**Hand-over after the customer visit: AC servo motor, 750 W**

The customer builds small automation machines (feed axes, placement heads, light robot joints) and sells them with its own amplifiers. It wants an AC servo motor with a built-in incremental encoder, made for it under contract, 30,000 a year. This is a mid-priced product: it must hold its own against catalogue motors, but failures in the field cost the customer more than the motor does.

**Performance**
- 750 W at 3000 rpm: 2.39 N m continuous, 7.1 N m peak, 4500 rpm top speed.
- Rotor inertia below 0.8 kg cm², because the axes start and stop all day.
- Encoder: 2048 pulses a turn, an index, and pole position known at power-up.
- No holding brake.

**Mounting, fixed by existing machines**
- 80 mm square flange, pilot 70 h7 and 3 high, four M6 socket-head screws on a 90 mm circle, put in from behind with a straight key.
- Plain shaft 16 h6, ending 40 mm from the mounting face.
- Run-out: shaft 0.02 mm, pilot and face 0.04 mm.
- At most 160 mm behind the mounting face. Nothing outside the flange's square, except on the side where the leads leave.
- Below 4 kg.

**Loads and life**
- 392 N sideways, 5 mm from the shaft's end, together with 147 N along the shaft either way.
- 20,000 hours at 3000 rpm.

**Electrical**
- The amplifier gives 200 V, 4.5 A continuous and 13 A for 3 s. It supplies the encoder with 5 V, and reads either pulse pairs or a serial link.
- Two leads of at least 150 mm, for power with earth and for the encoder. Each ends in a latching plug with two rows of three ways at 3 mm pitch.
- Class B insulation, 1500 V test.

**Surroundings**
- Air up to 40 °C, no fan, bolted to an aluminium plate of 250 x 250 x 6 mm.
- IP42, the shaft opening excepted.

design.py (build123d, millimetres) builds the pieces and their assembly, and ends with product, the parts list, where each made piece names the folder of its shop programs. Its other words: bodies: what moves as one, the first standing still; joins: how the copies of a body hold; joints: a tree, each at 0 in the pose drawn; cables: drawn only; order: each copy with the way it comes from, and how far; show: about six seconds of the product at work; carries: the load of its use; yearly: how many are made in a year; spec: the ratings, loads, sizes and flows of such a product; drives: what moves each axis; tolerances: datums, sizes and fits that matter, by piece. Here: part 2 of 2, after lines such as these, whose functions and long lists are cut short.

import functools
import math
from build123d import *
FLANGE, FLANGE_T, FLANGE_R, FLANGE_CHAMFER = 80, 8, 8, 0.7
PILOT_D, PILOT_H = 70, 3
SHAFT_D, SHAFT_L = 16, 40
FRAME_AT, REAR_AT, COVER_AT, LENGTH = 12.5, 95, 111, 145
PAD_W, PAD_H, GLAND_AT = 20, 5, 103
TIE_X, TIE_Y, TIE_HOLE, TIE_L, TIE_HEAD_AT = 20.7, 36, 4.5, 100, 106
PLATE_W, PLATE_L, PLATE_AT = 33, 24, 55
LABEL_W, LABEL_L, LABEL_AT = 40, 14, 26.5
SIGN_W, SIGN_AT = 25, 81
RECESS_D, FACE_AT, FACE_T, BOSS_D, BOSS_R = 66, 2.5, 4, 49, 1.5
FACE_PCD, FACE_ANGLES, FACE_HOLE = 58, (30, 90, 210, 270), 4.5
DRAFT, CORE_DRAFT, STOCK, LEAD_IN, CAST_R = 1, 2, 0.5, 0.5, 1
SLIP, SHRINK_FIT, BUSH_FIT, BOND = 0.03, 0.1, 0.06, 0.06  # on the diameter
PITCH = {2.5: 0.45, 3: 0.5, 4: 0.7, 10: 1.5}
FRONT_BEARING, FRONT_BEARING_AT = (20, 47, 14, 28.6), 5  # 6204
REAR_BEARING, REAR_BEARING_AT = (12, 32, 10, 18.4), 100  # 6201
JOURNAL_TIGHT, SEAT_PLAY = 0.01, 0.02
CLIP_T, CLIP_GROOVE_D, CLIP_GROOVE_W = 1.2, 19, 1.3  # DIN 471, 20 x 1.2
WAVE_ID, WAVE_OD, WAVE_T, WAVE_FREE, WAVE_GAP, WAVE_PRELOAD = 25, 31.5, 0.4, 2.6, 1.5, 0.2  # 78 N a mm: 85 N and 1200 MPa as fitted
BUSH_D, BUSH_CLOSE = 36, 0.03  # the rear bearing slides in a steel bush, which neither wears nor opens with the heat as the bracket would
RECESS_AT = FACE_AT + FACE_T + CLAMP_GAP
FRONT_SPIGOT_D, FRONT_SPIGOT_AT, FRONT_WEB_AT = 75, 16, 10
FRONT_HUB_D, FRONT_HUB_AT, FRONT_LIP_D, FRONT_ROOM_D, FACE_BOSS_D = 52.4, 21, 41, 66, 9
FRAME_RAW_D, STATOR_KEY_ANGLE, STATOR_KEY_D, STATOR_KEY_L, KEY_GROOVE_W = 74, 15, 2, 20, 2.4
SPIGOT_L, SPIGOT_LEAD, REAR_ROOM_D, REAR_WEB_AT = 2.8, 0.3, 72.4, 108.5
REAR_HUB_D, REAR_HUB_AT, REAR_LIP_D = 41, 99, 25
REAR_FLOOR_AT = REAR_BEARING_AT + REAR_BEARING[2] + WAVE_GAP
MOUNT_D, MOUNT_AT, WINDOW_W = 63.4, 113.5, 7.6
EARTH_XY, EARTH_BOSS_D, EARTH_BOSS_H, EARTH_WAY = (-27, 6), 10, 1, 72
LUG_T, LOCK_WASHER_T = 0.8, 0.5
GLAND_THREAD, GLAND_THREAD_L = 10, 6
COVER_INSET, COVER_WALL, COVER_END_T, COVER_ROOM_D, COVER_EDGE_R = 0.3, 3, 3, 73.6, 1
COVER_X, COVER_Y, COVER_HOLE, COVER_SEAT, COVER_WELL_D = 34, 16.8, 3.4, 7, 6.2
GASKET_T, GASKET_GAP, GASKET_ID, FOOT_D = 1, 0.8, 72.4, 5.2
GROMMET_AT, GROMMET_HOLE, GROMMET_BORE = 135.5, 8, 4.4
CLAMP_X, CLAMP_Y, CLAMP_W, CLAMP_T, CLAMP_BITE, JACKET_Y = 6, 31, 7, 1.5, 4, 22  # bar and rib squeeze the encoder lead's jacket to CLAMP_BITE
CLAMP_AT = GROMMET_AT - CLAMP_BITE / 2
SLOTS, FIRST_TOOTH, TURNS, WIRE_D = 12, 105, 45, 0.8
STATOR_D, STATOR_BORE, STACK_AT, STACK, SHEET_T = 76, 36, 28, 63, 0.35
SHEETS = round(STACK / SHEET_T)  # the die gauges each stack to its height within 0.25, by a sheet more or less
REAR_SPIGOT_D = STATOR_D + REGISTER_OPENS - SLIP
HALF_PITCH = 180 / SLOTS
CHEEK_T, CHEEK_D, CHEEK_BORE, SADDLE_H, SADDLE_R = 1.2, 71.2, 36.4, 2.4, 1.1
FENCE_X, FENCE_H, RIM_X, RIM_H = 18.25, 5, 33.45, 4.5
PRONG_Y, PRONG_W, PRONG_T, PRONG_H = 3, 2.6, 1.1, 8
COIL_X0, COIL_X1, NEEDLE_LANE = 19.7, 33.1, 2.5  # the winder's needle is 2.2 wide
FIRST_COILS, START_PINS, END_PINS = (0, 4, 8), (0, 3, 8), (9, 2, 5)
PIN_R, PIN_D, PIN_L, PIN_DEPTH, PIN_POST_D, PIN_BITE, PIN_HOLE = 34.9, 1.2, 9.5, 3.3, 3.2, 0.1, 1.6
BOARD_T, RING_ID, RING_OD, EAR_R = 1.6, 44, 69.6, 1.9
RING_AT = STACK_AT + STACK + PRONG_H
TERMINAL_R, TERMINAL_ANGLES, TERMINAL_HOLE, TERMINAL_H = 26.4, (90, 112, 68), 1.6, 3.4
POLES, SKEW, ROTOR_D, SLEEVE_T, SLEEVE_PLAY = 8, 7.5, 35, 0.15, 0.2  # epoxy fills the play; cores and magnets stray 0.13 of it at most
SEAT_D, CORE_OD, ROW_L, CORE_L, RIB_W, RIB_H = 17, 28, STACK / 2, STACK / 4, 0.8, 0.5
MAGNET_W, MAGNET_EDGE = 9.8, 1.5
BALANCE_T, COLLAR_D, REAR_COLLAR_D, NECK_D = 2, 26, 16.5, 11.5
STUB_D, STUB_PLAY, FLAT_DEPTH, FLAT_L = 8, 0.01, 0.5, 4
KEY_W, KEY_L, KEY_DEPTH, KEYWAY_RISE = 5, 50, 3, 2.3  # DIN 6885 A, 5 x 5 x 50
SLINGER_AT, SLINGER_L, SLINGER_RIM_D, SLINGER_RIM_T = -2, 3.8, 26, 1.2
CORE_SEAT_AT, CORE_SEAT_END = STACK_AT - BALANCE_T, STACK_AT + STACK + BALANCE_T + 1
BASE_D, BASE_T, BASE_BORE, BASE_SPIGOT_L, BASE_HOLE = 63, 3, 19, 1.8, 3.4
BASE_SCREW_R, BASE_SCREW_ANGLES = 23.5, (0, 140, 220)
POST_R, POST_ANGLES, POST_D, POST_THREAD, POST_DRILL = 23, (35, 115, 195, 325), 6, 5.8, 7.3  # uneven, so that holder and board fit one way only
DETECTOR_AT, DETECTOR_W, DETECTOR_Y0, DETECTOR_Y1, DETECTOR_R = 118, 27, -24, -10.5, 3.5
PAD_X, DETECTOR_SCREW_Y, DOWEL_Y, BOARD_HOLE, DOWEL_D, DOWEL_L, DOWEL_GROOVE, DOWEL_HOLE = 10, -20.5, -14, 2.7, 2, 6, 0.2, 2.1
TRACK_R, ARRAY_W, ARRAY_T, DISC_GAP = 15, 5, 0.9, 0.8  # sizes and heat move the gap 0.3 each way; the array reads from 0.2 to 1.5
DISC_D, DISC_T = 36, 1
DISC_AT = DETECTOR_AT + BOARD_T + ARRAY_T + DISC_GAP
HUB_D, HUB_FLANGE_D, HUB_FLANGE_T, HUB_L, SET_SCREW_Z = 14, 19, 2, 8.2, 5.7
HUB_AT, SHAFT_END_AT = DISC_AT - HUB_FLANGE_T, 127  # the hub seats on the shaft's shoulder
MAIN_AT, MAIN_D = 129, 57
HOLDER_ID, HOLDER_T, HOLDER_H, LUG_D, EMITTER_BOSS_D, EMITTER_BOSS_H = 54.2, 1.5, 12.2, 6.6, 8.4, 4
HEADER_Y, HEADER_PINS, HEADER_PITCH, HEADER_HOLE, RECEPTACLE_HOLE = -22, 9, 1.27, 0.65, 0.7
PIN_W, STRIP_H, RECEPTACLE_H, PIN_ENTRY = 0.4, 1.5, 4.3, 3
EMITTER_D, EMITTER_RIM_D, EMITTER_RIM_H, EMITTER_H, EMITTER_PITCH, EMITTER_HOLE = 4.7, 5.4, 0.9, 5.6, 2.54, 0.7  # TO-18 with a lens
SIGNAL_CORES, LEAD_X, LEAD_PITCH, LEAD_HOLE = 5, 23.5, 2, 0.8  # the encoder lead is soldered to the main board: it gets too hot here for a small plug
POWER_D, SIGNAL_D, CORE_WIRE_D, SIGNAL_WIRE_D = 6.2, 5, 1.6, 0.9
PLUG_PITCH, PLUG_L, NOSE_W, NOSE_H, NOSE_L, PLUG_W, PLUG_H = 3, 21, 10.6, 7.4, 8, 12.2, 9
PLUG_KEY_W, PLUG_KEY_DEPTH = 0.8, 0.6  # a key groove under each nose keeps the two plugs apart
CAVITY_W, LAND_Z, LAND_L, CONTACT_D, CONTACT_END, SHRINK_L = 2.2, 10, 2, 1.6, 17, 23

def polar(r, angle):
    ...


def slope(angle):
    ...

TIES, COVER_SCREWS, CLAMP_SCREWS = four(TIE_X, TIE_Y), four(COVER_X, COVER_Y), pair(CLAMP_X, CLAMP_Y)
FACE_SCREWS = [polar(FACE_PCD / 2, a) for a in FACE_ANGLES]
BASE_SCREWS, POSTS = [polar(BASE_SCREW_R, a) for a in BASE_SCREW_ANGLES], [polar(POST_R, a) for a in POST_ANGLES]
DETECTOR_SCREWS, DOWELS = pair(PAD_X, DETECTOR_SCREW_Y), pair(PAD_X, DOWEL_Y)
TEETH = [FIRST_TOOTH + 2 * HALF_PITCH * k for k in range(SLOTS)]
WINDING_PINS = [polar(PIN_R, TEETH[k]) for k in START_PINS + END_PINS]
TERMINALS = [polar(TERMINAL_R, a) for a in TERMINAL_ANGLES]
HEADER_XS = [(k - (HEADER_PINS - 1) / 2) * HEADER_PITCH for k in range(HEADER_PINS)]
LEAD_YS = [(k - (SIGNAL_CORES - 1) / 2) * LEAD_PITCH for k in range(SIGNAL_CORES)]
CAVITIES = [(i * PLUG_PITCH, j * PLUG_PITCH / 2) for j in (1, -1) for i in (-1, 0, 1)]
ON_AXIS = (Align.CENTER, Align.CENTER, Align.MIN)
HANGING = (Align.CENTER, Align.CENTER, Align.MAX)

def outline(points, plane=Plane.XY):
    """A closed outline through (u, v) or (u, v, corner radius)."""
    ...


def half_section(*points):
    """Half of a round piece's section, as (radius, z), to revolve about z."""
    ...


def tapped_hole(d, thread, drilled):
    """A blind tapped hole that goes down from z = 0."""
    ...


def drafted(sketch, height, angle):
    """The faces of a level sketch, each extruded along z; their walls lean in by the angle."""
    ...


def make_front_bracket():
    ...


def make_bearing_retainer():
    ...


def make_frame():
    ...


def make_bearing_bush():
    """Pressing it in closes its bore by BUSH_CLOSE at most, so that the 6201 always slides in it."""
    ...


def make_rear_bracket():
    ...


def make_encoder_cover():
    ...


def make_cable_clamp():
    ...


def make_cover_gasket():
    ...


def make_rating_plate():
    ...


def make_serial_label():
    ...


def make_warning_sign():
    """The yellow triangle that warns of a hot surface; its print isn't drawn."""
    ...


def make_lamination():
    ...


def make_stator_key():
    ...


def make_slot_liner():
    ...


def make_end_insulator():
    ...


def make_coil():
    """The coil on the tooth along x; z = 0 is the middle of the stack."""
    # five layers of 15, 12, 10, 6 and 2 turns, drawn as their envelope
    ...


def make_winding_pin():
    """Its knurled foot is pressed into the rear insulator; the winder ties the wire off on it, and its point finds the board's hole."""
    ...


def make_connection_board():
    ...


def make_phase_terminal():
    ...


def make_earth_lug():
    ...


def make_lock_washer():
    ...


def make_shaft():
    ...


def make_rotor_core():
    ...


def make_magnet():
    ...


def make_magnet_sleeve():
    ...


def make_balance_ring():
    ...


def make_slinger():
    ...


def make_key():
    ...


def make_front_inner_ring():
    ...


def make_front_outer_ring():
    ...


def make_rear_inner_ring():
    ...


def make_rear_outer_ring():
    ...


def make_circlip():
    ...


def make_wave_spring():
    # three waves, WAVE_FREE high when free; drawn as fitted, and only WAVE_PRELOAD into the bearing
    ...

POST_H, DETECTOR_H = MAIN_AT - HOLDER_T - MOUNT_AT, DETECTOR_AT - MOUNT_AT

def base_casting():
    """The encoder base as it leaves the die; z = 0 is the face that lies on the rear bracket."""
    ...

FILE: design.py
def make_encoder_base():
    casting, r = base_casting(), (REAR_LIP_D - SEAT_PLAY) / 2
    with BuildPart() as base:
        add(casting)
        revolve(half_section((BASE_D, -BASE_SPIGOT_L), (BASE_D, 0), (r, 0), (r, 0.4 - BASE_SPIGOT_L), (r - 0.4, -BASE_SPIGOT_L)), mode=Mode.SUBTRACT)
        split(bisect_by=Plane.XY.offset(POST_H), keep=Keep.BOTTOM)
        with Locations(*[(x, y, DETECTOR_H) for x, y in DETECTOR_SCREWS]):
            Cylinder(2.5 / 2, DETECTOR_H, align=HANGING, mode=Mode.SUBTRACT)
        with Locations(*DOWELS):
            Cylinder(DOWEL_D / 2, DETECTOR_H, align=ON_AXIS, mode=Mode.SUBTRACT)
        with Locations((0, (DETECTOR_Y0 + DETECTOR_Y1) / 2, DETECTOR_H)):
            Box(DETECTOR_W, DETECTOR_Y1 - DETECTOR_Y0, 2 * STOCK, align=ON_AXIS, mode=Mode.SUBTRACT)
        with Locations(*BASE_SCREWS):
            Cylinder(BASE_HOLE / 2, BASE_T, align=ON_AXIS, mode=Mode.SUBTRACT)
        post_hole = tapped_hole(2.5, POST_THREAD, POST_DRILL)
        with Locations(*[(x, y, POST_H) for x, y in POSTS]):
            add(post_hole, mode=Mode.SUBTRACT)
    return base.part


def make_dowel():
    """A grooved pin, which can't creep out toward the disc: its grooved half bites the base, and its plain half locates the board."""
    with BuildPart() as pin:
        Cylinder(DOWEL_D / 2, DOWEL_L, align=ON_AXIS)
        chamfer(pin.edges().filter_by(GeomType.CIRCLE), 0.3)
        with BuildSketch():  # the grooves' raised lips, 2.15 across, are drawn pressed flat
            with PolarLocations(DOWEL_D / 2, 3):
                RegularPolygon(DOWEL_GROOVE, 4)
        extrude(amount=DOWEL_L / 2, mode=Mode.SUBTRACT)
    return pin.part


def make_disc_hub():
    """Of ferritic stainless steel, which grows with the heat nearly as the glass bonded to it does."""
    r = STUB_D / 2
    with BuildPart() as hub:
        revolve(half_section((r, 0.3), (r + 0.3, 0), (HUB_FLANGE_D / 2, 0), (HUB_FLANGE_D / 2, HUB_FLANGE_T), (HUB_D / 2, HUB_FLANGE_T), (HUB_D / 2, HUB_L - LEAD_IN),
                             (HUB_D / 2 - LEAD_IN, HUB_L), (r + 0.3, HUB_L), (r, HUB_L - 0.3)))
        with BuildSketch(Plane(origin=(0, 0, SET_SCREW_Z), z_dir=(0, 1, 0))):
            Circle(3 / 2)
        extrude(amount=HUB_D, mode=Mode.SUBTRACT)
    return hub.part


def make_code_disc():
    with BuildPart() as disc:
        with BuildSketch():
            Circle(DISC_D / 2)
            Circle(HUB_D / 2 + 0.15, mode=Mode.SUBTRACT)  # room to centre the track under a microscope
        extrude(amount=DISC_T)
    return disc.part


def make_emitter_holder():
    """A dust ring round the disc with an arm for the emitter; z = 0 is the face under the main board."""
    r, lean = HOLDER_ID / 2, 0.2
    with BuildPart() as holder:
        revolve(half_section((r, 0), (r + lean, -HOLDER_H), (r + HOLDER_T - lean, -HOLDER_H), (r + HOLDER_T, 0)))
        with BuildSketch(mode=Mode.PRIVATE) as deck:
            with Locations(*[Rot(0, 0, a) * Pos(POST_R - LUG_D / 2, 0) for a in POST_ANGLES]):
                RectangleRounded(3 * LUG_D, LUG_D, LUG_D / 2 - 0.3, align=(Align.MIN, Align.CENTER))
            Polygon((-EMITTER_BOSS_D / 2, -TRACK_R), (-14, -r), (0, -r - 2), (14, -r), (EMITTER_BOSS_D / 2, -TRACK_R), align=None)
            Circle(r + HOLDER_T / 2, mode=Mode.INTERSECT)
            with Locations(*POSTS):
                Circle(BOARD_HOLE / 2 + 0.05, mode=Mode.SUBTRACT)
            with Locations((0, HEADER_Y)):
                RectangleRounded(HEADER_PINS * HEADER_PITCH + 1.2, 2.9, 0.4, mode=Mode.SUBTRACT)
        add(drafted(deck.sketch, -HOLDER_T, CORE_DRAFT))
        with BuildSketch():
            with Locations((0, -TRACK_R)):
                Circle(EMITTER_BOSS_D / 2 + 0.2)
        extrude(amount=-EMITTER_BOSS_H, taper=CORE_DRAFT)
        with Locations((0, -TRACK_R)):  # seat for a TO-18 can and its rim
            Cone(EMITTER_D / 2 + 0.1, EMITTER_D / 2 + 0.16, EMITTER_BOSS_H, align=HANGING, mode=Mode.SUBTRACT)
            Cone(EMITTER_RIM_D / 2 + 0.15, EMITTER_RIM_D / 2 + 0.2, EMITTER_RIM_H + 0.2, align=HANGING, mode=Mode.SUBTRACT)
    return holder.part


def make_detector_board():
    with BuildPart() as board:
        with BuildSketch():
            with Locations((0, (DETECTOR_Y0 + DETECTOR_Y1) / 2)):
                RectangleRounded(DETECTOR_W, DETECTOR_Y1 - DETECTOR_Y0, DETECTOR_R)
            with Locations(*DETECTOR_SCREWS):
                Circle(BOARD_HOLE / 2, mode=Mode.SUBTRACT)
            with Locations(*DOWELS):
                Circle(DOWEL_HOLE / 2, mode=Mode.SUBTRACT)
            with Locations(*[(x, HEADER_Y) for x in HEADER_XS]):
                Circle(HEADER_HOLE / 2, mode=Mode.SUBTRACT)
        extrude(amount=BOARD_T)
    return board.part


def make_main_board():
    with BuildPart() as board:
        with BuildSketch():
            Circle(MAIN_D / 2)
            with Locations(*POSTS):
                Circle(BOARD_HOLE / 2, mode=Mode.SUBTRACT)
            with Locations(*[(x, HEADER_Y) for x in HEADER_XS]):
                Circle(RECEPTACLE_HOLE / 2, mode=Mode.SUBTRACT)
            with Locations((-EMITTER_PITCH / 2, -TRACK_R), (EMITTER_PITCH / 2, -TRACK_R)):
                Circle(EMITTER_HOLE / 2, mode=Mode.SUBTRACT)
            with Locations(*[(LEAD_X, y) for y in LEAD_YS]):
                Circle(LEAD_HOLE / 2, mode=Mode.SUBTRACT)
        extrude(amount=BOARD_T)
    return board.part


def make_photodiode_array():
    with BuildPart() as array:
        Box(ARRAY_W, ARRAY_W, ARRAY_T, align=ON_AXIS)
    return array.part


def make_emitter():
    """The rim's height takes in the insulating pad under the can."""
    r, rim = EMITTER_D / 2, EMITTER_RIM_D / 2
    with BuildPart() as led:
        revolve(half_section((0, 0), (rim, 0), (rim, EMITTER_RIM_H), (r, EMITTER_RIM_H), (r, EMITTER_H - 1.2), (r - 0.3, EMITTER_H - 1.2), (r - 0.3, EMITTER_H, 1.1), (0, EMITTER_H)))
        with GridLocations(EMITTER_PITCH, 0, 2, 1):
            Cylinder(0.45 / 2, BOARD_T + 1, align=HANGING)
    return led.part


def make_pin_header():
    mouth, tail = MAIN_AT - RECEPTACLE_H - DETECTOR_AT - BOARD_T, BOARD_T + 0.3
    with BuildPart() as header:
        with Locations((0, 0, 0), (0, 0, mouth - STRIP_H - 0.5)):
            Box(HEADER_PINS * HEADER_PITCH, 2.1, STRIP_H, align=ON_AXIS)
        with Locations(*[(x, 0, -tail) for x in HEADER_XS]):
            Box(PIN_W, PIN_W, tail + mouth + PIN_ENTRY, align=ON_AXIS)
    return header.part


def make_header_receptacle():
    """Hangs under the main board, which so lifts off the pin header; z = 0 is the board's underside."""
    with BuildPart() as receptacle:
        Box(HEADER_PINS * HEADER_PITCH + 0.4, 1.8, RECEPTACLE_H, align=HANGING)
        with Locations(*[(x, 0, 0) for x in HEADER_XS]):
            Box(PIN_W, PIN_W, BOARD_T + 0.8, align=ON_AXIS)
            with Locations((0, 0, -RECEPTACLE_H)):
                Box(PIN_W, PIN_W, PIN_ENTRY + 0.6, align=ON_AXIS, mode=Mode.SUBTRACT)
    return receptacle.part


# ---------------------------------------------------------------- leads


def make_cable_gland():
    with BuildPart() as gland:
        Cylinder(GLAND_THREAD / 2, GLAND_THREAD_L, align=HANGING)
        with BuildSketch():
            RegularPolygon(6, 6, major_radius=False)
        extrude(amount=5.4)
        revolve(half_section((0, -GLAND_THREAD_L), (6, -GLAND_THREAD_L), (6, 0), (7, 0.8), (7, 4.6), (6, 5.4), (0, 5.4)), mode=Mode.INTERSECT)
        revolve(half_section((0, 5.4), (5.3, 5.4), (5.3, 5.9), (6.1, 5.9), (6.1, 12, 1.5), (0, 12)))
        with BuildSketch(Plane.XY.offset(5.9)):  # grip ribs of the cap nut
            with PolarLocations(5.8, 6):
                RectangleRounded(1.6, 1.6, 0.5)
        extrude(amount=4.6)
        Cylinder(POWER_D / 2, 30, mode=Mode.SUBTRACT)
    return gland.part


def make_grommet():
    r, lip, half = GROMMET_HOLE / 2, GROMMET_HOLE / 2 + 1.5, COVER_WALL / 2
    with BuildPart() as grommet:
        revolve(half_section((GROMMET_BORE / 2, -half - 1.5), (lip, -half - 1.5, 0.8), (lip, -half), (r, -half), (r, half), (lip, half), (lip, half + 1.5, 0.8), (GROMMET_BORE / 2, half + 1.5)))
    return grommet.part


def shrink_sleeve(cable, bulge, mouth):
    """Shrunk over the jacket's end and the wires that leave it; z = 0 is its mouth at the plug."""
    wall = 0.4
    skin = [(mouth / 2, 0), (mouth / 2, 3), (bulge / 2, 9), (cable / 2 + wall + 0.1, 16), (cable / 2 + wall, SHRINK_L)]
    with BuildPart() as sleeve:
        with BuildSketch(Plane.XZ):
            with BuildLine():
                Spline(*skin, tangents=[(0, 1), (0, 1)])
                Spline(*[(r - wall, z) for r, z in skin], tangents=[(0, 1), (0, 1)])
                for r, z in (skin[0], skin[-1]):
                    Line((r - wall, z), (r, z))
            make_face()
        revolve(axis=Axis.Z)
    return sleeve.part


def make_power_sleeve():
    return shrink_sleeve(POWER_D, 7.6, 5.6)


def make_signal_sleeve():
    return shrink_sleeve(SIGNAL_D, 6.8, 5.4)


def plug_housing(key_side):
    """Six cavities in two rows; z = 0 is the mating face, the latch stands on the +x flank, and the key groove lies on the -y or the +y side."""
    flank = PLUG_W / 2
    latch = outline([(flank - 0.5, 11), (flank + 1.6, 11), (flank + 1.6, 7.5), (flank + 0.8, 7.5), (flank + 1.8, 5), (flank + 2.8, 5), (flank + 2.8, 14),
                     (flank + 3.2, 17), (flank + 2.1, 17), (flank + 1.6, 14), (flank - 0.5, 14)], Plane.XZ)
    with BuildPart() as plug:
        with BuildSketch():
            RectangleRounded(NOSE_W, NOSE_H, 0.6)
        extrude(amount=NOSE_L)
        with BuildSketch(Plane.XY.offset(NOSE_L)):
            RectangleRounded(PLUG_W, PLUG_H, 0.6)
        extrude(amount=PLUG_L - NOSE_L)
        extrude(latch, 2.2, both=True)
        with Locations((PLUG_PITCH / 2, key_side * NOSE_H / 2)):
            Box(PLUG_KEY_W, 2 * PLUG_KEY_DEPTH, NOSE_L, align=ON_AXIS, mode=Mode.SUBTRACT)
        with Locations(*CAVITIES):
            Box(CAVITY_W, CAVITY_W, LAND_Z, align=ON_AXIS, mode=Mode.SUBTRACT)
            Cylinder(CONTACT_D / 2, PLUG_L, align=ON_AXIS, mode=Mode.SUBTRACT)
            with Locations((0, 0, LAND_Z + LAND_L)):
                Box(CAVITY_W, CAVITY_W, PLUG_L, align=ON_AXIS, mode=Mode.SUBTRACT)
    return plug.part


def make_power_plug():
    return plug_housing(-1)


def make_encoder_plug():
    return plug_housing(1)


def crimp_contact(barrel):
    """barrel: the wire that its crimp closes on."""
    r, stop = CONTACT_D / 2, LAND_Z + LAND_L  # rolled from thin strip with two springy lances; drawn round with a barb
    with BuildPart() as contact:
        revolve(half_section((r - 0.25, 2), (r, 2), (r, LAND_Z - 2), (r + 0.28, LAND_Z), (r, LAND_Z), (r, stop), (r + 0.25, stop), (r + 0.25, stop + 1), (barrel / 2 + 0.2, stop + 1.5),
                             (barrel / 2 + 0.2, CONTACT_END), (barrel / 2, CONTACT_END), (barrel / 2, stop + 2), (0, stop + 2), (0, 7), (r - 0.25, 7)))
    return contact.part


def make_crimp_contact():
    return crimp_contact(CORE_WIRE_D)


def make_signal_contact():
    return crimp_contact(SIGNAL_WIRE_D)


# ---------------------------------------------------------------- screws: the origin is under the head, the shank points to -z


def screw(d, length, head_d, head_h, crown, key):
    """key: the hexagon socket across flats, or None for a cross recess."""
    with BuildPart() as body:
        revolve(half_section((0, -length), (0.38 * d, -length), (d / 2, 0.12 * d - length), (d / 2, 0), (head_d / 2, 0), (head_d / 2, head_h, crown), (0, head_h)))
        with BuildSketch(Plane.XY.offset(head_h)):
            if key:
                RegularPolygon(key / 2, 6, major_radius=False)
            else:
                Rectangle(d, 0.25 * d)
                Rectangle(0.25 * d, d)
        extrude(amount=-0.55 * head_h, mode=Mode.SUBTRACT)
    return body.part


def make_tie_screw():
    return screw(4, TIE_L, 7, 4, 0.4, 3)


def make_face_screw():
    return screw(4, 12, 7, 4, 0.4, 3)


def make_cover_screw():
    return screw(3, 12, 5.5, 3, 0.3, 2.5)


def make_base_screw():
    return screw(3, 8, 5.5, 3, 0.3, 2.5)


def make_earth_screw():
    return screw(4, 6, 7.6, 2.2, 1.9, 2.5)


def make_board_screw():
    return screw(2.5, 8, 5, 2.1, 1.1, None)


def make_detector_screw():
    return screw(2.5, 5, 5, 2.1, 1.1, None)


def make_set_screw():
    with BuildPart() as grub:
        revolve(half_section((0, -3), (1.15, -3), (1.5, -2.65), (1.5, 0), (0, 0)))
        with BuildSketch():
            RegularPolygon(0.75, 6, major_radius=False)
        extrude(amount=-1.2, mode=Mode.SUBTRACT)
    return grub.part


# ---------------------------------------------------------------- places

MOTOR = Plane(origin=(0, 0, FLANGE / 2), x_dir=(-1, 0, 0), z_dir=(0, 1, 0)).location
FLIP, UPRIGHT = Rot(0, 180, 0), Rot(-90, 0, 0)
LUG_AT, MAIN_TOP = REAR_WEB_AT - EARTH_BOSS_H, MAIN_AT + BOARD_T
GROMMET_Y = FLANGE / 2 - COVER_INSET - (GROMMET_AT - COVER_AT) * slope(DRAFT) - COVER_WALL / 2


def at(station, x=0, y=0, turn=0):
    return MOTOR * Pos(x, y, station) * Rot(0, 0, turn)


def lying(origin, toward, roll=0):
    """A place on the table whose z points toward a second point, rolled about that line."""
    way = (Vector(toward) - Vector(origin)).normalized()
    return Plane(origin=origin, x_dir=Vector(0, 0, 1).cross(way), z_dir=way).location * Rot(0, 0, roll)


POWER_PLUG = lying((-48.6, -16, 5.5), (-54, 5, 10), 30)
ENCODER_PLUG = lying((-73, -9.5, 4.7), (-72.5, 11, 10.5), 163)
POWER_SLEEVE = lying((-56.3, 11, 11.7), (-53, 31, 25))
SIGNAL_SLEEVE = lying((-72, 17.5, 13.3), (-66.5, 38, 25.3))
EARTH_LUG = at(LUG_AT, *EARTH_XY, EARTH_WAY) * Rot(180, 0, 0)
POWER_WAYS, SIGNAL_WAYS = CAVITIES[:4], CAVITIES[:SIGNAL_CORES]
MAGNET_PLACES = [at(STACK_AT + row * ROW_L, turn=90 + (0.5 - row) * SKEW + k * 360 / POLES) for row in (0, 1) for k in range(POLES)]

if __name__ == "__main__":
    lamination, liner, insulator, coil, terminal = make_lamination(), make_slot_liner(), make_end_insulator(), make_coil(), make_phase_terminal()
    core, magnet, balance_ring, contact = make_rotor_core(), make_magnet(), make_balance_ring(), make_crimp_contact()
    signal_contact, winding_pin, dowel = make_signal_contact(), make_winding_pin(), make_dowel()
    tie_screw, face_screw, cover_screw = make_tie_screw(), make_face_screw(), make_cover_screw()
    base_screw, board_screw, detector_screw = make_base_screw(), make_board_screw(), make_detector_screw()
    assembly = Compound(children=[
        at(0) * make_front_bracket(),  # Front bracket-1
        at(FACE_AT) * make_bearing_retainer(),  # Bearing retainer-1
        at(FRAME_AT) * make_frame(),  # Frame-1
        at(REAR_AT) * make_rear_bracket(),  # Rear bracket-1
        at(REAR_HUB_AT) * make_bearing_bush(),  # Bearing bush-1
        at(COVER_AT) * make_encoder_cover(),  # Encoder cover-1
        at(COVER_AT + (GASKET_GAP - GASKET_T) / 2) * make_cover_gasket(),  # Cover gasket-1
        at(PLATE_AT, y=FLANGE / 2) * UPRIGHT * make_rating_plate(),  # Rating plate-1
        at(LABEL_AT, y=FLANGE / 2) * UPRIGHT * make_serial_label(),  # Serial label-1
        at(SIGN_AT, y=FLANGE / 2) * UPRIGHT * make_warning_sign(),  # Warning sign-1
        *[at(FACE_AT, x, y) * FLIP * face_screw for x, y in FACE_SCREWS],  # Face screw
        *[at(TIE_HEAD_AT, x, y) * tie_screw for x, y in TIES],  # Tie screw
        *[at(COVER_AT + COVER_SEAT, x, y) * cover_screw for x, y in COVER_SCREWS],  # Cover screw
        *[at(STACK_AT + k * SHEET_T, turn=FIRST_TOOTH) * lamination for k in range(SHEETS)],  # Stator lamination
        at(STACK_AT + STACK - STATOR_KEY_L, *polar(STATOR_D / 2, STATOR_KEY_ANGLE)) * make_stator_key(),  # Stator key-1
        *[at(STACK_AT - CHEEK_T, turn=a + HALF_PITCH) * liner for a in TEETH],  # Slot liner
        at(STACK_AT, turn=FIRST_TOOTH) * Rot(180, 0, 0) * insulator,  # End insulator-1
        at(STACK_AT + STACK, turn=FIRST_TOOTH) * insulator,  # End insulator-2
        *[at(STACK_AT + STACK / 2, turn=a) * coil for a in TEETH],  # Stator coil
        *[at(STACK_AT + STACK + RIM_H - PIN_DEPTH, x, y) * winding_pin for x, y in WINDING_PINS],  # Winding pin
        at(RING_AT) * make_connection_board(),  # Connection board-1
        *[at(RING_AT + BOARD_T, x, y) * terminal for x, y in TERMINALS],  # Phase terminal
        EARTH_LUG * make_earth_lug(),  # Earth lug-1
        EARTH_LUG * Pos(0, 0, LUG_T) * make_lock_washer(),  # Lock washer-1
        EARTH_LUG * Pos(0, 0, LUG_T + LOCK_WASHER_T) * make_earth_screw(),  # Earth screw-1
        at(0) * make_shaft(),  # Shaft-1
        at(STACK_AT + ROW_L, y=SEAT_D / 2 - KEY_DEPTH) * UPRIGHT * Rot(0, 0, 90) * make_key(),  # Key-1
        *[at(STACK_AT + k * CORE_L) * core for k in (0, 1)],  # Rotor core
        *[at(STACK_AT + k * CORE_L) * FLIP * core for k in (3, 4)],  # Rotor core
        *[place * magnet for place in MAGNET_PLACES],  # Rotor magnet
        *[at(station) * balance_ring for station in (CORE_SEAT_AT, STACK_AT + STACK)],  # Balance ring
        at(CORE_SEAT_AT) * make_magnet_sleeve(),  # Magnet sleeve-1
        at(SLINGER_AT) * make_slinger(),  # Slinger-1
        at(FRONT_BEARING_AT - CLIP_T) * make_circlip(),  # Circlip-1
        at(FRONT_BEARING_AT) * make_front_inner_ring(),  # Front bearing inner ring-1
        at(FRONT_BEARING_AT) * make_front_outer_ring(),  # Front bearing outer ring-1
        at(REAR_BEARING_AT) * make_rear_inner_ring(),  # Rear bearing inner ring-1
        at(REAR_BEARING_AT) * make_rear_outer_ring(),  # Rear bearing outer ring-1
        at(REAR_BEARING_AT + REAR_BEARING[2] - WAVE_PRELOAD) * make_wave_spring(),  # Wave spring-1
        at(MOUNT_AT) * make_encoder_base(),  # Encoder base-1
        *[at(MOUNT_AT + BASE_T, x, y) * base_screw for x, y in BASE_SCREWS],  # Base screw
        *[at(MOUNT_AT, x, y) * dowel for x, y in DOWELS],  # Detector dowel
        at(DETECTOR_AT) * make_detector_board(),  # Detector board-1
        *[at(DETECTOR_AT + BOARD_T, x, y) * detector_screw for x, y in DETECTOR_SCREWS],  # Detector screw
        at(DETECTOR_AT + BOARD_T, y=-TRACK_R) * make_photodiode_array(),  # Photodiode array-1
        at(DETECTOR_AT + BOARD_T, y=HEADER_Y) * make_pin_header(),  # Pin header-1
        at(HUB_AT) * make_disc_hub(),  # Disc hub-1
        at(DISC_AT) * make_code_disc(),  # Code disc-1
        at(HUB_AT + SET_SCREW_Z, y=STUB_D / 2 - FLAT_DEPTH + 3) * UPRIGHT * make_set_screw(),  # Set screw-1
        at(MAIN_AT) * make_emitter_holder(),  # Emitter holder-1
        at(MAIN_AT, y=-TRACK_R) * FLIP * make_emitter(),  # Emitter-1
        at(MAIN_AT) * make_main_board(),  # Main board-1
        at(MAIN_AT, y=HEADER_Y) * make_header_receptacle(),  # Header receptacle-1
        *[at(MAIN_TOP, x, y) * board_screw for x, y in POSTS],  # Board screw
        at(GLAND_AT, y=FLANGE / 2 + PAD_H) * UPRIGHT * Rot(0, 0, -10) * make_cable_gland(),  # Cable gland-1
        at(GROMMET_AT, y=GROMMET_Y) * UPRIGHT * make_grommet(),  # Grommet-1
        at(CLAMP_AT - CLAMP_T, y=CLAMP_Y) * make_cable_clamp(),  # Cable clamp-1
        *[at(CLAMP_AT - CLAMP_T, x, y) * FLIP * board_screw for x, y in CLAMP_SCREWS],  # Clamp screw
        POWER_SLEEVE * make_power_sleeve(),  # Power sleeve-1
        SIGNAL_SLEEVE * make_signal_sleeve(),  # Signal sleeve-1
        POWER_PLUG * make_power_plug(),  # Power plug-1
        ENCODER_PLUG * make_encoder_plug(),  # Encoder plug-1
        *[POWER_PLUG * Pos(x, y, 0) * contact for x, y in POWER_WAYS],  # Crimp contact
        *[ENCODER_PLUG * Pos(x, y, 0) * signal_contact for x, y in SIGNAL_WAYS],  # Signal contact
    ])


# ---------------------------------------------------------------- product


def copies(name, count):
    return [f"{name}-{k + 1}" for k in range(count)]


def made(folder, material, finish, **more):
    return {"folder": folder, "material": material, "finish": finish, **more}


def bought(name, material, finish, grams, **more):
    return {"bought": name, "material": material, "finish": finish, "grams": grams, **more}


def via(place, point=(0, 0, 0), way=(0, 0, 1)):
    """A point of a cable and its direction there, both given in the coordinates of a place."""
    start, end = (place * Pos(point)).position, (place * Pos(Vector(point) + Vector(way).normalized())).position
    return ["stator", [round(v, 2) for v in start], [round(v, 3) for v in end - start]]


def hanging(first, points, last):
    """A lead that hangs free through points in the room."""
    line = [first[1], *points, last[1]]
    return [first, *[via(Location(), b, Vector(c) - Vector(a)) for a, b, c in zip(line, line[1:], line[2:])], last]


def wire(d, colour, *points):
    return {"d": d, "finish": f"{colour} plastic", "through": list(points)}


def tail(d, colour, sleeve, plug, cavity):
    """A wire from the jacket's end, inside the sleeve, to its contact in the plug."""
    side = 1 if plug is POWER_PLUG else -1
    x, y = (side * 0.45 * v for v in cavity)
    return wire(d, colour, via(sleeve, (x, y, 9), (0, 0, -1)), via(sleeve, (x, y, 2), (0, 0, -1)), via(plug, (*cavity, PLUG_L), (0, 0, -1)), via(plug, (*cavity, CONTACT_END - 2), (0, 0, -1)))


def service_loop(k, colour):
    """A core of the encoder lead, once round behind the main board, so that the cover can lie beside the motor.

    Its stripped end, which turns down into the board's hole, isn't drawn."""
    out, rise, y = k // 2 - 1, k % 2 - 0.5, LEAD_YS[k]
    return wire(SIGNAL_WIRE_D, colour,
                via(at(MAIN_TOP + SIGNAL_WIRE_D / 2, LEAD_X + SIGNAL_WIRE_D, y), way=(1, 0, 0)), via(at(MAIN_TOP + 5.1, 30, 0.6 * y - 2), way=(0, -0.6, 1)),
                via(at(LOOP_AT + rise, 22 + out, -14 - out), way=(-1, -0.8, 0)), via(at(LOOP_AT + rise, 8, -18 - out), way=(-1, 0.2, 0)),
                via(at(LOOP_AT - 0.5 + rise, -out, -2), way=(0, 1, -0.1)), via(at(GROMMET_AT + rise, -out, JACKET_Y), way=UP))


def on_winding(station, r, angle, way=(0, 1, 0)):
    """A point of the winding wire; its way is given outward, round the stator and along the axis."""
    return via(at(station, *polar(r, angle), turn=angle), way=way)


def crossover(tooth, tier):
    """The wire from one coil to the next of its phase: out between the front insulator's prongs, and round them at its phase's level."""
    a, station, r = TEETH[tooth], STACK_AT - RIM_H - 0.6 - tier, RIM_X + PRONG_T + 0.1 + WIRE_D
    return {"d": WIRE_D, "finish": "copper", "through": [
        on_winding(STACK_AT - RIM_H - 0.6, COIL_X1 - 0.7, a + 8, (0.6, 1, 0)), *[on_winding(station, r, a + step) for step in (22, 45, 68)],
        on_winding(STACK_AT - RIM_H - 0.6, COIL_X1 - 0.7, a + 82, (-0.6, 1, 0))]}


def coil_end(tooth, pin):
    """The start or the end of a phase's wire, from its coil to its pin, if need be over the next coil."""
    top, turn = STACK_AT + STACK + PRONG_H - 1, pin - tooth
    start = [on_winding(top - 1.5, COIL_X1 - 3, TEETH[tooth], (1, 0, 0.3))] if turn == 0 else [
        on_winding(top - 1.3, COIL_X1 - 3.5, TEETH[tooth], (0, turn, 0.2)), on_winding(top + 0.2, COIL_X1 - 3, TEETH[pin] - 10 * turn, (0.2, turn, 0))]
    return {"d": WIRE_D, "finish": "copper", "through": [*start, on_winding(top, PIN_R, TEETH[pin], (1, 0, 0))]}


LOOP_AT = 139
UP, BACK, FRONT, TOP = (0, 1, 0), [0, 1, 0], [0, -1, 0], [0, 0, 1]
GLAND_Y, PHASE_Z = FLANGE / 2 + PAD_H - GLAND_THREAD_L, RING_AT + BOARD_T + TERMINAL_H / 2
PHASES = ("red", "white", "blue")
SIGNALS = ("red", "black", "blue", "white", "green")
LAMINATIONS, LINERS, COILS, MAGNETS = copies("Stator lamination", SHEETS), copies("Slot liner", SLOTS), copies("Stator coil", SLOTS), copies("Rotor magnet", 2 * POLES)
CONTACTS, SIGNAL_CONTACTS = copies("Crimp contact", len(POWER_WAYS)), copies("Signal contact", len(SIGNAL_WAYS))
INSULATORS, CORES, PINS = copies("End insulator", 2), copies("Rotor core", 4), copies("Winding pin", len(WINDING_PINS))


def put(names, way=None, travel=None, **more):
    return {"put": [names] if isinstance(names, str) else names, **({"from": list(way), "travel": travel} if way else {}), **more}


def thread(d, start, end, male=False):
    return {"male": male, "d": d, "pitch": PITCH[d], "from": list(start), "to": list(end)}


FIT_ANGLE = 50  # where the brackets' spigots stand


def on_ring(d, z, angle=FIT_ANGLE):
    return [round(v, 3) for v in (*polar(d / 2, angle), z)]


def fit(d, z, size, **more):
    return {"at": on_ring(d, z), "size": size, **more}


def level(d, z, band=0.05):
    """The plane face that lies at this diameter and height."""
    return {"at": on_ring(d, z), "place": band}


def drawing(datums, *features):
    return {"general": "ISO 2768-mK", "features": list(features), **({"datums": [list(p) for p in datums]} if datums else {})}


product = {
    "name": "AC servo motor, 750 W, 200 V, 80 mm flange, with incremental encoder",
    "yearly": 30000,
    "pieces": {
        "Front bracket": made("front_bracket", "aluminium A380", "aluminium", inside="black paint"),
        "Bearing retainer": made("bearing_retainer", "aluminium A380", "black paint"),
        "Frame": made("frame", "aluminium 6063-T6", "black paint"),
        "Rear bracket": made("rear_bracket", "aluminium A380", "black paint"),
        "Bearing bush": made("bearing_bush", "steel C45", "steel"),
        "Cable clamp": made("cable_clamp", "steel DC01", "zinc steel"),
        "Encoder cover": made("encoder_cover", "aluminium A380", "black paint"),
        "Cover gasket": made("cover_gasket", "rubber NBR", "black rubber"),
        "Rating plate": made("rating_plate", "PET", "white plastic"),
        "Serial label": made("serial_label", "PET", "white plastic"),
        "Warning sign": made("warning_sign", "PET", "#f9c800 plastic"),
        "Stator lamination": made("stator_lamination", "electrical steel M270-35A", "steel"),
        "Slot liner": made("slot_liner", "PET", "#e8e2c8 plastic"),  # biaxially oriented electrical film, class B
        "End insulator": made("end_insulator", "PBT-GF30 V0", "black plastic"),
        "Connection board": made("connection_board", "FR4", "green plastic"),
        "Shaft": made("shaft", "steel C45", "steel"),
        "Rotor core": made("rotor_core", "sintered steel", "steel"),
        "Balance ring": made("balance_ring", "brass C360", "brass"),
        "Magnet sleeve": made("magnet_sleeve", "stainless steel 304", "stainless steel"),
        "Slinger": made("slinger", "stainless steel 303", "stainless steel"),
        "Encoder base": made("encoder_base", "aluminium A380", "aluminium"),
        "Disc hub": made("disc_hub", "stainless steel 430", "stainless steel"),
        "Emitter holder": made("emitter_holder", "PBT-GF30", "#e6dcc0 plastic"),
        "Detector board": made("detector_board", "FR4", "green plastic"),
        "Main board": made("main_board", "FR4", "green plastic"),
        # only the wire is bought; the maker winds it on the teeth
        "Stator coil": bought(f"enamelled copper winding wire {WIRE_D} mm, grade 2, class F, {TURNS} turns", "copper", "copper", 31),
        "Rotor magnet": bought(f"neodymium arc magnet N45SH, {MAGNET_W} x 3.2 x {ROW_L}, ground to 0.025, nickel plated", "neodymium", "nickel", 6.3),
        # ordered as 6204-2RZ P53 and 6201-2RZ P53 with polyurea grease: non-contact seals, the run-out of class P5, and C3 clearance, which is more than the tight journals take up
        "Front bearing inner ring": {"bought": "BEARING 6204"},
        "Front bearing outer ring": {"bought": "BEARING 6204"},
        "Rear bearing inner ring": {"bought": "BEARING 6201"},
        "Rear bearing outer ring": {"bought": "BEARING 6201"},
        "Wave spring": bought(f"wave spring washer {WAVE_ID} x {WAVE_OD} x {WAVE_T} for a 32 mm bearing, free height {WAVE_FREE}, 85 N", "spring steel", "blackened steel", 0.9, flexible=True),
        "Circlip": bought("circlip DIN 471 20 x 1.2", "spring steel", "blackened steel", 1.3, flexible=True),
        "Key": bought("parallel key DIN 6885 A 5 x 5 x 50", "steel C45", "steel", 9.6),
        "Stator key": {"bought": f"ISO2338 {STATOR_KEY_D}x{STATOR_KEY_L}"},
        "Detector dowel": bought(f"grooved pin DIN 1474 {DOWEL_D} x {DOWEL_L}", "free-cutting steel 11SMnPb30", "steel", 0.15),
        "Winding pin": bought(f"terminal pin {PIN_D} x {PIN_L}, knurled, pointed and tinned, 15 A", "brass", "tin", 0.09),
        "Lock washer": bought("toothed lock washer DIN 6797 A 4.3", "spring steel", "zinc steel", 0.1),
        "Phase terminal": bought("turret solder terminal 1.5 mm, 15 A", "brass", "tin", 0.1),
        "Earth lug": bought("crimp ring terminal M4, 1 mm2", "copper", "tin", 0.6),
        # like the magnets, the disc is made to order by a specialist and is no catalogue part
        "Code disc": bought("chrome-on-glass encoder disc 36 x 14.3 x 1, 512 lines, with index track and U V W tracks for 8 poles", "glass", "clear", 2.1),
        "Photodiode array": bought("phased photodiode array for encoders (iC-PT type): A B Z with 4-fold interpolation, U V W, LED regulator, 5 V 10 mA, 120 C, optical QFN-32", "epoxy", "black plastic", 0.06),
        "Emitter": bought("infrared encoder LED with collimating glass lens, 4 mm beam within 2 degrees, TO-18, 850 nm, 50 mA, 125 C", "steel", "nickel", 0.3),
        # each of these two connectors has separate metal contacts in its plastic body, and is drawn as one solid
        "Pin header": bought("board stacking pin header 1 x 9, 1.27 mm, 1 A, 125 C", "PA6", "black plastic", 0.3),

        "Header receptacle": bought("socket strip 1 x 9, 1.27 mm, 4.3 high, 1 A, 125 C", "PA6", "black plastic", 0.2),
        "Cable gland": bought("cable gland M10 x 1.5 for 4 to 6.5 mm", "PA6", "black plastic", 2, threads=[thread(GLAND_THREAD, (0, 0, 0), (0, 0, -GLAND_THREAD_L), True)]),
        "Grommet": bought(f"rubber grommet {GROMMET_BORE} x {GROMMET_HOLE} x {COVER_WALL}", "rubber NBR", "black rubber", 0.4),
        "Power sleeve": bought("heat-shrink sleeve 9.5 mm, 23 long", "PVC", "black rubber", 0.3),
        "Signal sleeve": bought("heat-shrink sleeve 8 mm, 23 long", "PVC", "black rubber", 0.3),
        "Power plug": bought("latching plug housing, 2 x 3 ways, high-current series, 600 V 13 A, power key", "PA6", "#f3f0dc plastic", 1.8),
        "Encoder plug": bought("latching plug housing, 2 x 3 ways, signal key", "PA6", "#f3f0dc plastic", 1.8),
        "Crimp contact": bought("high-conductivity crimp socket contact 1.6 mm, for 0.75 mm2, 13 A", "copper", "brass", 0.15, flexible=True),
        "Signal contact": bought("gold-plated crimp socket contact 1.6 mm, for 0.08 to 0.14 mm2, 2 A", "phosphor bronze", "brass", 0.13, flexible=True),
        # thread lock on all but the earth screw; tie screws 1.5 N m, face and cover screws 0.7, base screws 0.6, M2.5 and set screw 0.3
        "Tie screw": {"bought": f"ISO4762 M4x{TIE_L}", "finish": "blackened steel"},
        "Face screw": {"bought": "ISO4762 M4x12", "finish": "blackened steel"},
        "Cover screw": {"bought": "ISO4762 M3x12", "finish": "blackened steel"},
        "Base screw": {"bought": "ISO4762 M3x8"},
        "Earth screw": {"bought": "ISO7380 M4x6"},
        "Board screw": {"bought": "ISO7045 M2.5x8"},
        "Clamp screw": {"bought": "ISO7045 M2.5x8"},
        "Detector screw": {"bought": "ISO7045 M2.5x5"},
        "Set screw": {"bought": "ISO4026 M3x3"},
    },
    "bodies": {
        "stator": ["Front bracket-1"],
        "rotor": ["Shaft-1", "Key-1", *CORES, *MAGNETS, *copies("Balance ring", 2), "Magnet sleeve-1", "Slinger-1", "Circlip-1",
                  "Front bearing inner ring-1", "Rear bearing inner ring-1", "Disc hub-1", "Code disc-1", "Set screw-1"],
    },
    "joints": [{"name": "shaft", "type": "hinge", "on": "stator", "moves": "rotor", "at": [0, 0, FLANGE / 2], "axis": FRONT}],
    "drives": [{"joint": "shaft", "by": ["Stator coil-1", "Rotor magnet-1"], "rated": 2.39, "peak": 7.1, "speed": 4500 * 6, "brake": False}],
    "joins": [
        # the sheets are bonded by their varnish coat, and the frame is shrunk on the stack
        *[[a, b, "glue"] for a, b in zip(LAMINATIONS, LAMINATIONS[1:])],
        *[[sheet, "Frame-1", "press"] for sheet in LAMINATIONS],
        ["Stator key-1", "Frame-1", "glue"],  # potted in the groove; the varnish that first holds it in the sheets' notches isn't listed
        # the wound stator is dipped in varnish, which bonds all that touches in it
        [INSULATORS[0], LAMINATIONS[0], "glue"], [INSULATORS[1], LAMINATIONS[-1], "glue"],
        *[[liner, coil, "glue"] for liner, coil in zip(LINERS, COILS)],
        *[[coil, insulator, "glue"] for coil in COILS for insulator in INSULATORS],
        *[[pin, INSULATORS[1], "press"] for pin in PINS],
        *[[name, "Connection board-1", "solder"] for name in PINS + copies("Phase terminal", 3)],
        ["Bearing bush-1", "Rear bracket-1", "press"], *[[dowel, "Encoder base-1", "press"] for dowel in copies("Detector dowel", 2)],
        # the bearings are tight on k6 seats; cores and rings slip on with retaining compound, and the key takes the torque
        *[[name, "Shaft-1", "press"] for name in ("Front bearing inner ring-1", "Rear bearing inner ring-1")],
        *[[name, "Shaft-1", "glue"] for name in (*CORES, *copies("Balance ring", 2), "Slinger-1")],
        *[[magnet, CORES[2 * (k // POLES) + half], "glue"] for k, magnet in enumerate(MAGNETS) for half in (0, 1)],
        *[["Magnet sleeve-1", name, "glue"] for name in copies("Balance ring", 2) + MAGNETS],
        ["Code disc-1", "Disc hub-1", "glue"],
        ["Photodiode array-1", "Detector board-1", "solder"], ["Pin header-1", "Detector board-1", "solder"],
        ["Header receptacle-1", "Main board-1", "solder"], ["Emitter-1", "Main board-1", "solder"],
        ["Rating plate-1", "Frame-1", "glue"], ["Serial label-1", "Frame-1", "glue"], ["Warning sign-1", "Frame-1", "glue"],
        *[[contact, "Power plug-1", "snap"] for contact in CONTACTS], *[[contact, "Encoder plug-1", "snap"] for contact in SIGNAL_CONTACTS],
    ],
    # Supply, all from the separate amplifier, which also holds the fuses, the overload trip, the dynamic brake and the stop circuit:
    #   U, V, W: 200 V three-phase, 4 A rated, 13 A for 3 s; power plug 1 to 3, cores of 0.75 mm2, phase terminals, connection board, winding pins, coils
    #   earth: power plug 4, green and yellow core, ring lug on a masked boss of the rear bracket, under a screw and lock washer of its own
    #   +5 V, 0.15 A, and 0 V: encoder plug and main board holes 1 and 2, a twisted pair; main board, and through receptacle and pin header
    #   data + and -: encoder plug and main board holes 3 and 4, a twisted pair; RS-485 between the amplifier and the main board's controller,
    #     which answers with the count of 8192 a turn, the index, and the pole sector from U, V and W, known at rest from power-up
    #   shield: encoder plug and main board hole 5, a board screw, the housing
    # Both leads are insulated for 125 C
    "cables": [
        {"d": POWER_D, "finish": "black rubber", "through": [
            via(at(GLAND_AT, y=GLAND_Y), way=UP),
            *hanging(via(at(GLAND_AT, y=FLANGE / 2 + PAD_H + 10), way=UP),
                     [(-5.5, 99, 106.5), (-16.5, 89.5, 109), (-28.5, 79.5, 100.5), (-34, 75, 94), (-38, 70.5, 86.5), (-42, 65, 76), (-45.5, 58, 62.5), (-48.5, 49.5, 46.5), (-51, 40.5, 34)],
                     via(POWER_SLEEVE, (0, 0, SHRINK_L), (0, 0, -1))),
            via(POWER_SLEEVE, (0, 0, 9), (0, 0, -1))]},
        {"d": SIGNAL_D, "finish": "black rubber", "through": [
            via(at(GROMMET_AT, y=JACKET_Y), way=UP),
            *hanging(via(at(GROMMET_AT, y=FLANGE / 2 + 1), way=UP),
                     [(-3.5, 133, 90.6), (-12.5, 126, 95.7), (-22, 117.5, 93.3), (-30, 109.5, 87.5), (-36, 102.5, 79.5), (-42, 92.5, 69), (-50, 76.5, 54), (-57, 61, 40.5), (-62.5, 48.5, 31.5)],
                     via(SIGNAL_SLEEVE, (0, 0, SHRINK_L), (0, 0, -1))),
            via(SIGNAL_SLEEVE, (0, 0, 9), (0, 0, -1))]},
        *[wire(CORE_WIRE_D, colour, via(at(PHASE_Z, x, y), way=(-0.07 * x, 1, 0)), via(at(GLAND_AT - 0.6, 0.12 * x, GLAND_Y), way=UP)) for colour, (x, y) in zip(PHASES, TERMINALS)],
        wire(CORE_WIRE_D, "#7ab51d", via(EARTH_LUG, (9, 0, 1.5), (1, 0, 0)), via(at(GLAND_AT + 3.6, -18.5, 26), way=(1, 1, 0)), via(at(GLAND_AT + 3, -6.5, 31.5), way=(1, 0.55, -0.15)), via(at(GLAND_AT + 1.2, 0, GLAND_Y), way=UP)),
        *[crossover((first + 3 * k) % SLOTS, tier) for tier, first in enumerate(FIRST_COILS) for k in range(3)],
        *[coil_end((first + step) % SLOTS, pin) for step, pins in ((0, START_PINS), (9, END_PINS)) for first, pin in zip(FIRST_COILS, pins)],
        *[service_loop(k, colour) for k, colour in enumerate(SIGNALS)],
        *[tail(CORE_WIRE_D, colour, POWER_SLEEVE, POWER_PLUG, cavity) for colour, cavity in zip((*PHASES, "#7ab51d"), POWER_WAYS)],
        *[tail(SIGNAL_WIRE_D, colour, SIGNAL_SLEEVE, ENCODER_PLUG, cavity) for colour, cavity in zip(SIGNALS, SIGNAL_WAYS)],
    ],
    "order": [
        # the leads have no steps of their own: comments say where they go in, and they get their sleeves and plugs last
        {"group": "connection board", "steps": [put("Connection board-1"), put(copies("Phase terminal", 3), BACK, 10)]},
        {"group": "wound stator", "steps": [
            put(LAMINATIONS[0]), *[put(sheet, BACK, 5) for sheet in LAMINATIONS[1:]],
            put("Stator key-1", BACK, 25), put(LINERS, BACK, 70), put(INSULATORS[0], FRONT, 15), put(INSULATORS[1], BACK, 15),
            put(PINS, BACK, 10), put(COILS, in_place="wound"),
            put("@connection board", BACK, 15)]},
        # the power lead is fixed in the gland here, with its earth core under the screw and its phase cores standing out of the window
        {"group": "rear end", "steps": [
            put("Rear bracket-1"), put("Bearing bush-1", FRONT, 25), put("Earth lug-1", FRONT, 20), put("Lock washer-1", FRONT, 20), put("Earth screw-1", FRONT, 25), put("Cable gland-1", TOP, 15), put("Wave spring-1", FRONT, 25)]},
        {"group": "rotor", "steps": [
            put("Shaft-1"), put("Balance ring-1", BACK, 105), put("Key-1", TOP, 15), *[put(core, BACK, 100) for core in CORES],
            *[put(magnet, via(place, way=(1, 0, 0))[2], 10) for magnet, place in zip(MAGNETS, MAGNET_PLACES)],
            put("Balance ring-2", BACK, 40), put("Magnet sleeve-1", BACK, 105),
            put(["Front bearing inner ring-1", "Front bearing outer ring-1"], FRONT, 65), put("Circlip-1", FRONT, 50), put("Slinger-1", FRONT, 45),
            put(["Rear bearing inner ring-1", "Rear bearing outer ring-1"], BACK, 30)]},
        {"group": "detector", "steps": [put("Detector board-1"), put("Photodiode array-1", BACK, 5), put("Pin header-1", BACK, 10)]},
        {"group": "base", "steps": [put("Encoder base-1"), put(copies("Detector dowel", 2), BACK, 10)]},
        {"group": "disc", "steps": [put("Disc hub-1"), put("Code disc-1", BACK, 10)]},
        {"group": "main board", "steps": [put("Main board-1"), put(["Emitter-1", "Header receptacle-1"], FRONT, 10)]},
        # the encoder lead goes through the grommet before the clamp closes on it; its cores are then soldered to the main board
        {"group": "cover", "steps": [put("Encoder cover-1"), put("Grommet-1", TOP, 10), put("Cable clamp-1", FRONT, 30), put(copies("Clamp screw", 2), FRONT, 35)]},
        put("Frame-1"), put("@wound stator", BACK, 80), put("Front bracket-1", FRONT, 15), put("@rear end", BACK, 20), put(copies("Tie screw", 4), BACK, 110),
        # the three phase cores are now soldered to their terminals through the window
        put("@rotor", FRONT, 135), put("Bearing retainer-1", FRONT, 50), put(copies("Face screw", 4), FRONT, 20),
        put("@base", BACK, 20), put(copies("Base screw", 3), BACK, 20),
        # the shaft is now held between its centres, and the housing turns round it on its own bearings for the last cut on pilot and mounting face
        put("@detector", BACK, 15), put(copies("Detector screw", 2), BACK, 20),
        # the hub is pushed home and its screw tightened on the flat, once; at the final test the controller stores the disc's angle to the magnets
        put("@disc", BACK, 15), put("Set screw-1", TOP, 10), put("Emitter holder-1", BACK, 20),
        # the gasket goes on before the main board, which hangs on the cover's lead; the cover lies beside the motor until the board is screwed down
        put("Cover gasket-1", BACK, 30), put("@main board", BACK, 15), put(copies("Board screw", 4), BACK, 15),
        put("@cover", BACK, 35), put(copies("Cover screw", 4), BACK, 45),
        {"group": "power plug", "steps": [put("Power plug-1"), put(CONTACTS, via(POWER_PLUG)[2], PLUG_L)]},
        {"group": "encoder plug", "steps": [put("Encoder plug-1"), put(SIGNAL_CONTACTS, via(ENCODER_PLUG)[2], PLUG_L)]},
        put("Power sleeve-1", via(POWER_SLEEVE, way=(0, 0, -1))[2], 15), put("Signal sleeve-1", via(SIGNAL_SLEEVE, way=(0, 0, -1))[2], 15),
        put("@power plug", FRONT, 25), put("@encoder plug", FRONT, 25),
        put(["Rating plate-1", "Serial label-1", "Warning sign-1"], TOP, 10),
    ],
    "show": [{"move": {"shaft": 90}, "seconds": 1}, {"move": {"shaft": -180}, "seconds": 1}, {"move": {"shaft": 1800}, "seconds": 3, "steady": True}, {"move": {"shaft": 1440}, "seconds": 1}],
    "tolerances": {
        # pilot and mounting face as finished on the joined housing, true within 0.01 to the axis of its bearings; the bracket comes there with 0.2 left on both
        "Front bracket": drawing(
            [on_ring(PILOT_D + 4, 0, 45), (PILOT_D / 2, 0, -PILOT_H / 2)],
            fit(PILOT_D, -PILOT_H / 2, "h7"), fit(FRONT_BEARING[1], FRONT_BEARING_AT + FRONT_BEARING[2] / 2, "JS7", position=0.03, ra=1.6),
            fit(FRONT_SPIGOT_D - SLIP, (FRAME_AT + FRONT_SPIGOT_AT) / 2, "js6", position=0.03),
            level(FRONT_LIP_D + 2, FRONT_BEARING_AT + FRONT_BEARING[2]), level(FACE_PCD, RECESS_AT), level(FRONT_SPIGOT_D + 2, FRAME_AT)),
        "Bearing retainer": drawing([on_ring(FACE_PCD, FACE_T)], level(FRONT_LIP_D + 3, FRONT_BEARING_AT - FACE_AT)),
        "Frame": drawing(
            [(0, FLANGE / 2 - 1, 0), (0, STATOR_D / 2, STACK_AT - FRAME_AT + STACK / 2)],
            fit(STATOR_D, STACK_AT - FRAME_AT + STACK / 2, "JS7"), fit(FRONT_SPIGOT_D, 2, "JS7", position=0.03),
            level(STATOR_D + 2, REAR_AT - FRAME_AT), level((STATOR_D + FRONT_SPIGOT_D) / 2, STACK_AT - FRAME_AT, 0.1)),
        "Rear bracket": drawing(
            [(FLANGE / 2 - 1, 0, 0), on_ring(REAR_SPIGOT_D, -SPIGOT_L / 2)],
            fit(REAR_SPIGOT_D, -SPIGOT_L / 2, "js6"), fit(BUSH_D, REAR_BEARING_AT - REAR_AT + REAR_BEARING[2] / 2, "JS7", position=0.03, ra=1.6),
            fit(REAR_LIP_D, MOUNT_AT - REAR_AT - 1, "H7", position=0.03), level(REAR_LIP_D + 3, REAR_FLOOR_AT - REAR_AT), level(REAR_HUB_D, MOUNT_AT - REAR_AT)),
        "Bearing bush": drawing([], fit(BUSH_D + BUSH_FIT, REAR_BEARING[2] / 2, "js6"), fit(REAR_BEARING[1] + BUSH_CLOSE, REAR_BEARING[2] / 2, "H6", position=0.01, ra=0.8)),
        "Shaft": drawing(
            [on_ring(COLLAR_D - 2, FRONT_BEARING_AT + FRONT_BEARING[2]), (FRONT_BEARING[0] / 2, 0, FRONT_BEARING_AT + FRONT_BEARING[2] / 2)],
            fit(SHAFT_D, -SHAFT_L / 2, "h6", position=0.005, ra=0.8),
            fit(FRONT_BEARING[0] + JOURNAL_TIGHT, FRONT_BEARING_AT + FRONT_BEARING[2] / 2, "js5", ra=0.8),
            fit(REAR_BEARING[0] + JOURNAL_TIGHT, REAR_BEARING_AT + REAR_BEARING[2] / 2, "js5", position=0.005, ra=0.8),
            fit(SEAT_D - SLIP, STACK_AT + 2, "js6", position=0.02), fit(STUB_D - STUB_PLAY, HUB_AT + 2, "js5", position=0.01),
            level(REAR_COLLAR_D - 2, REAR_BEARING_AT), level(NECK_D - 1, HUB_AT)),
        "Rotor core": drawing([], fit(SEAT_D, CORE_L / 2, "H7"), fit(CORE_OD, CORE_L / 2, "js10")),
        "Encoder base": drawing(
            [on_ring(2 * BASE_SCREW_R, 0), (REAR_LIP_D / 2, 0, -BASE_SPIGOT_L / 3)],
            fit(REAR_LIP_D - SEAT_PLAY, -BASE_SPIGOT_L / 3, "js7"), {"at": [PAD_X, (DETECTOR_SCREW_Y + DOWEL_Y) / 2, DETECTOR_H], "place": 0.05},
            *[{"at": [x, y, DETECTOR_H / 2], "d": DOWEL_D, "size": "H7", "position": 0.05} for x, y in DOWELS]),
        "Disc hub": drawing([(HUB_D / 2, 0, 0), (STUB_D / 2, 0, HUB_FLANGE_T)], fit(STUB_D, HUB_FLANGE_T, "H7"), level(HUB_FLANGE_D - 2, HUB_FLANGE_T)),
    },
    "carries": [{"on": ["Shaft-1"], "newtons": 392}],
    "spec": {"grams": 3400, "volts": 200, "watts": 750, "ip": 42, "rpm": 4500, "ambient": 40, "mates": [["Front bracket-1", "PCD 90"]],
             "loads": [{"on": "Shaft-1", "newtons": 392, "way": [0, 0, -1], "at": [0, 5 - SHAFT_L, FLANGE / 2]},
                       {"on": "Shaft-1", "newtons": 147, "way": BACK, "at": [0, -SHAFT_L, FLANGE / 2]}, {"joint": "shaft", "newton_metres": 7.1}]},
}
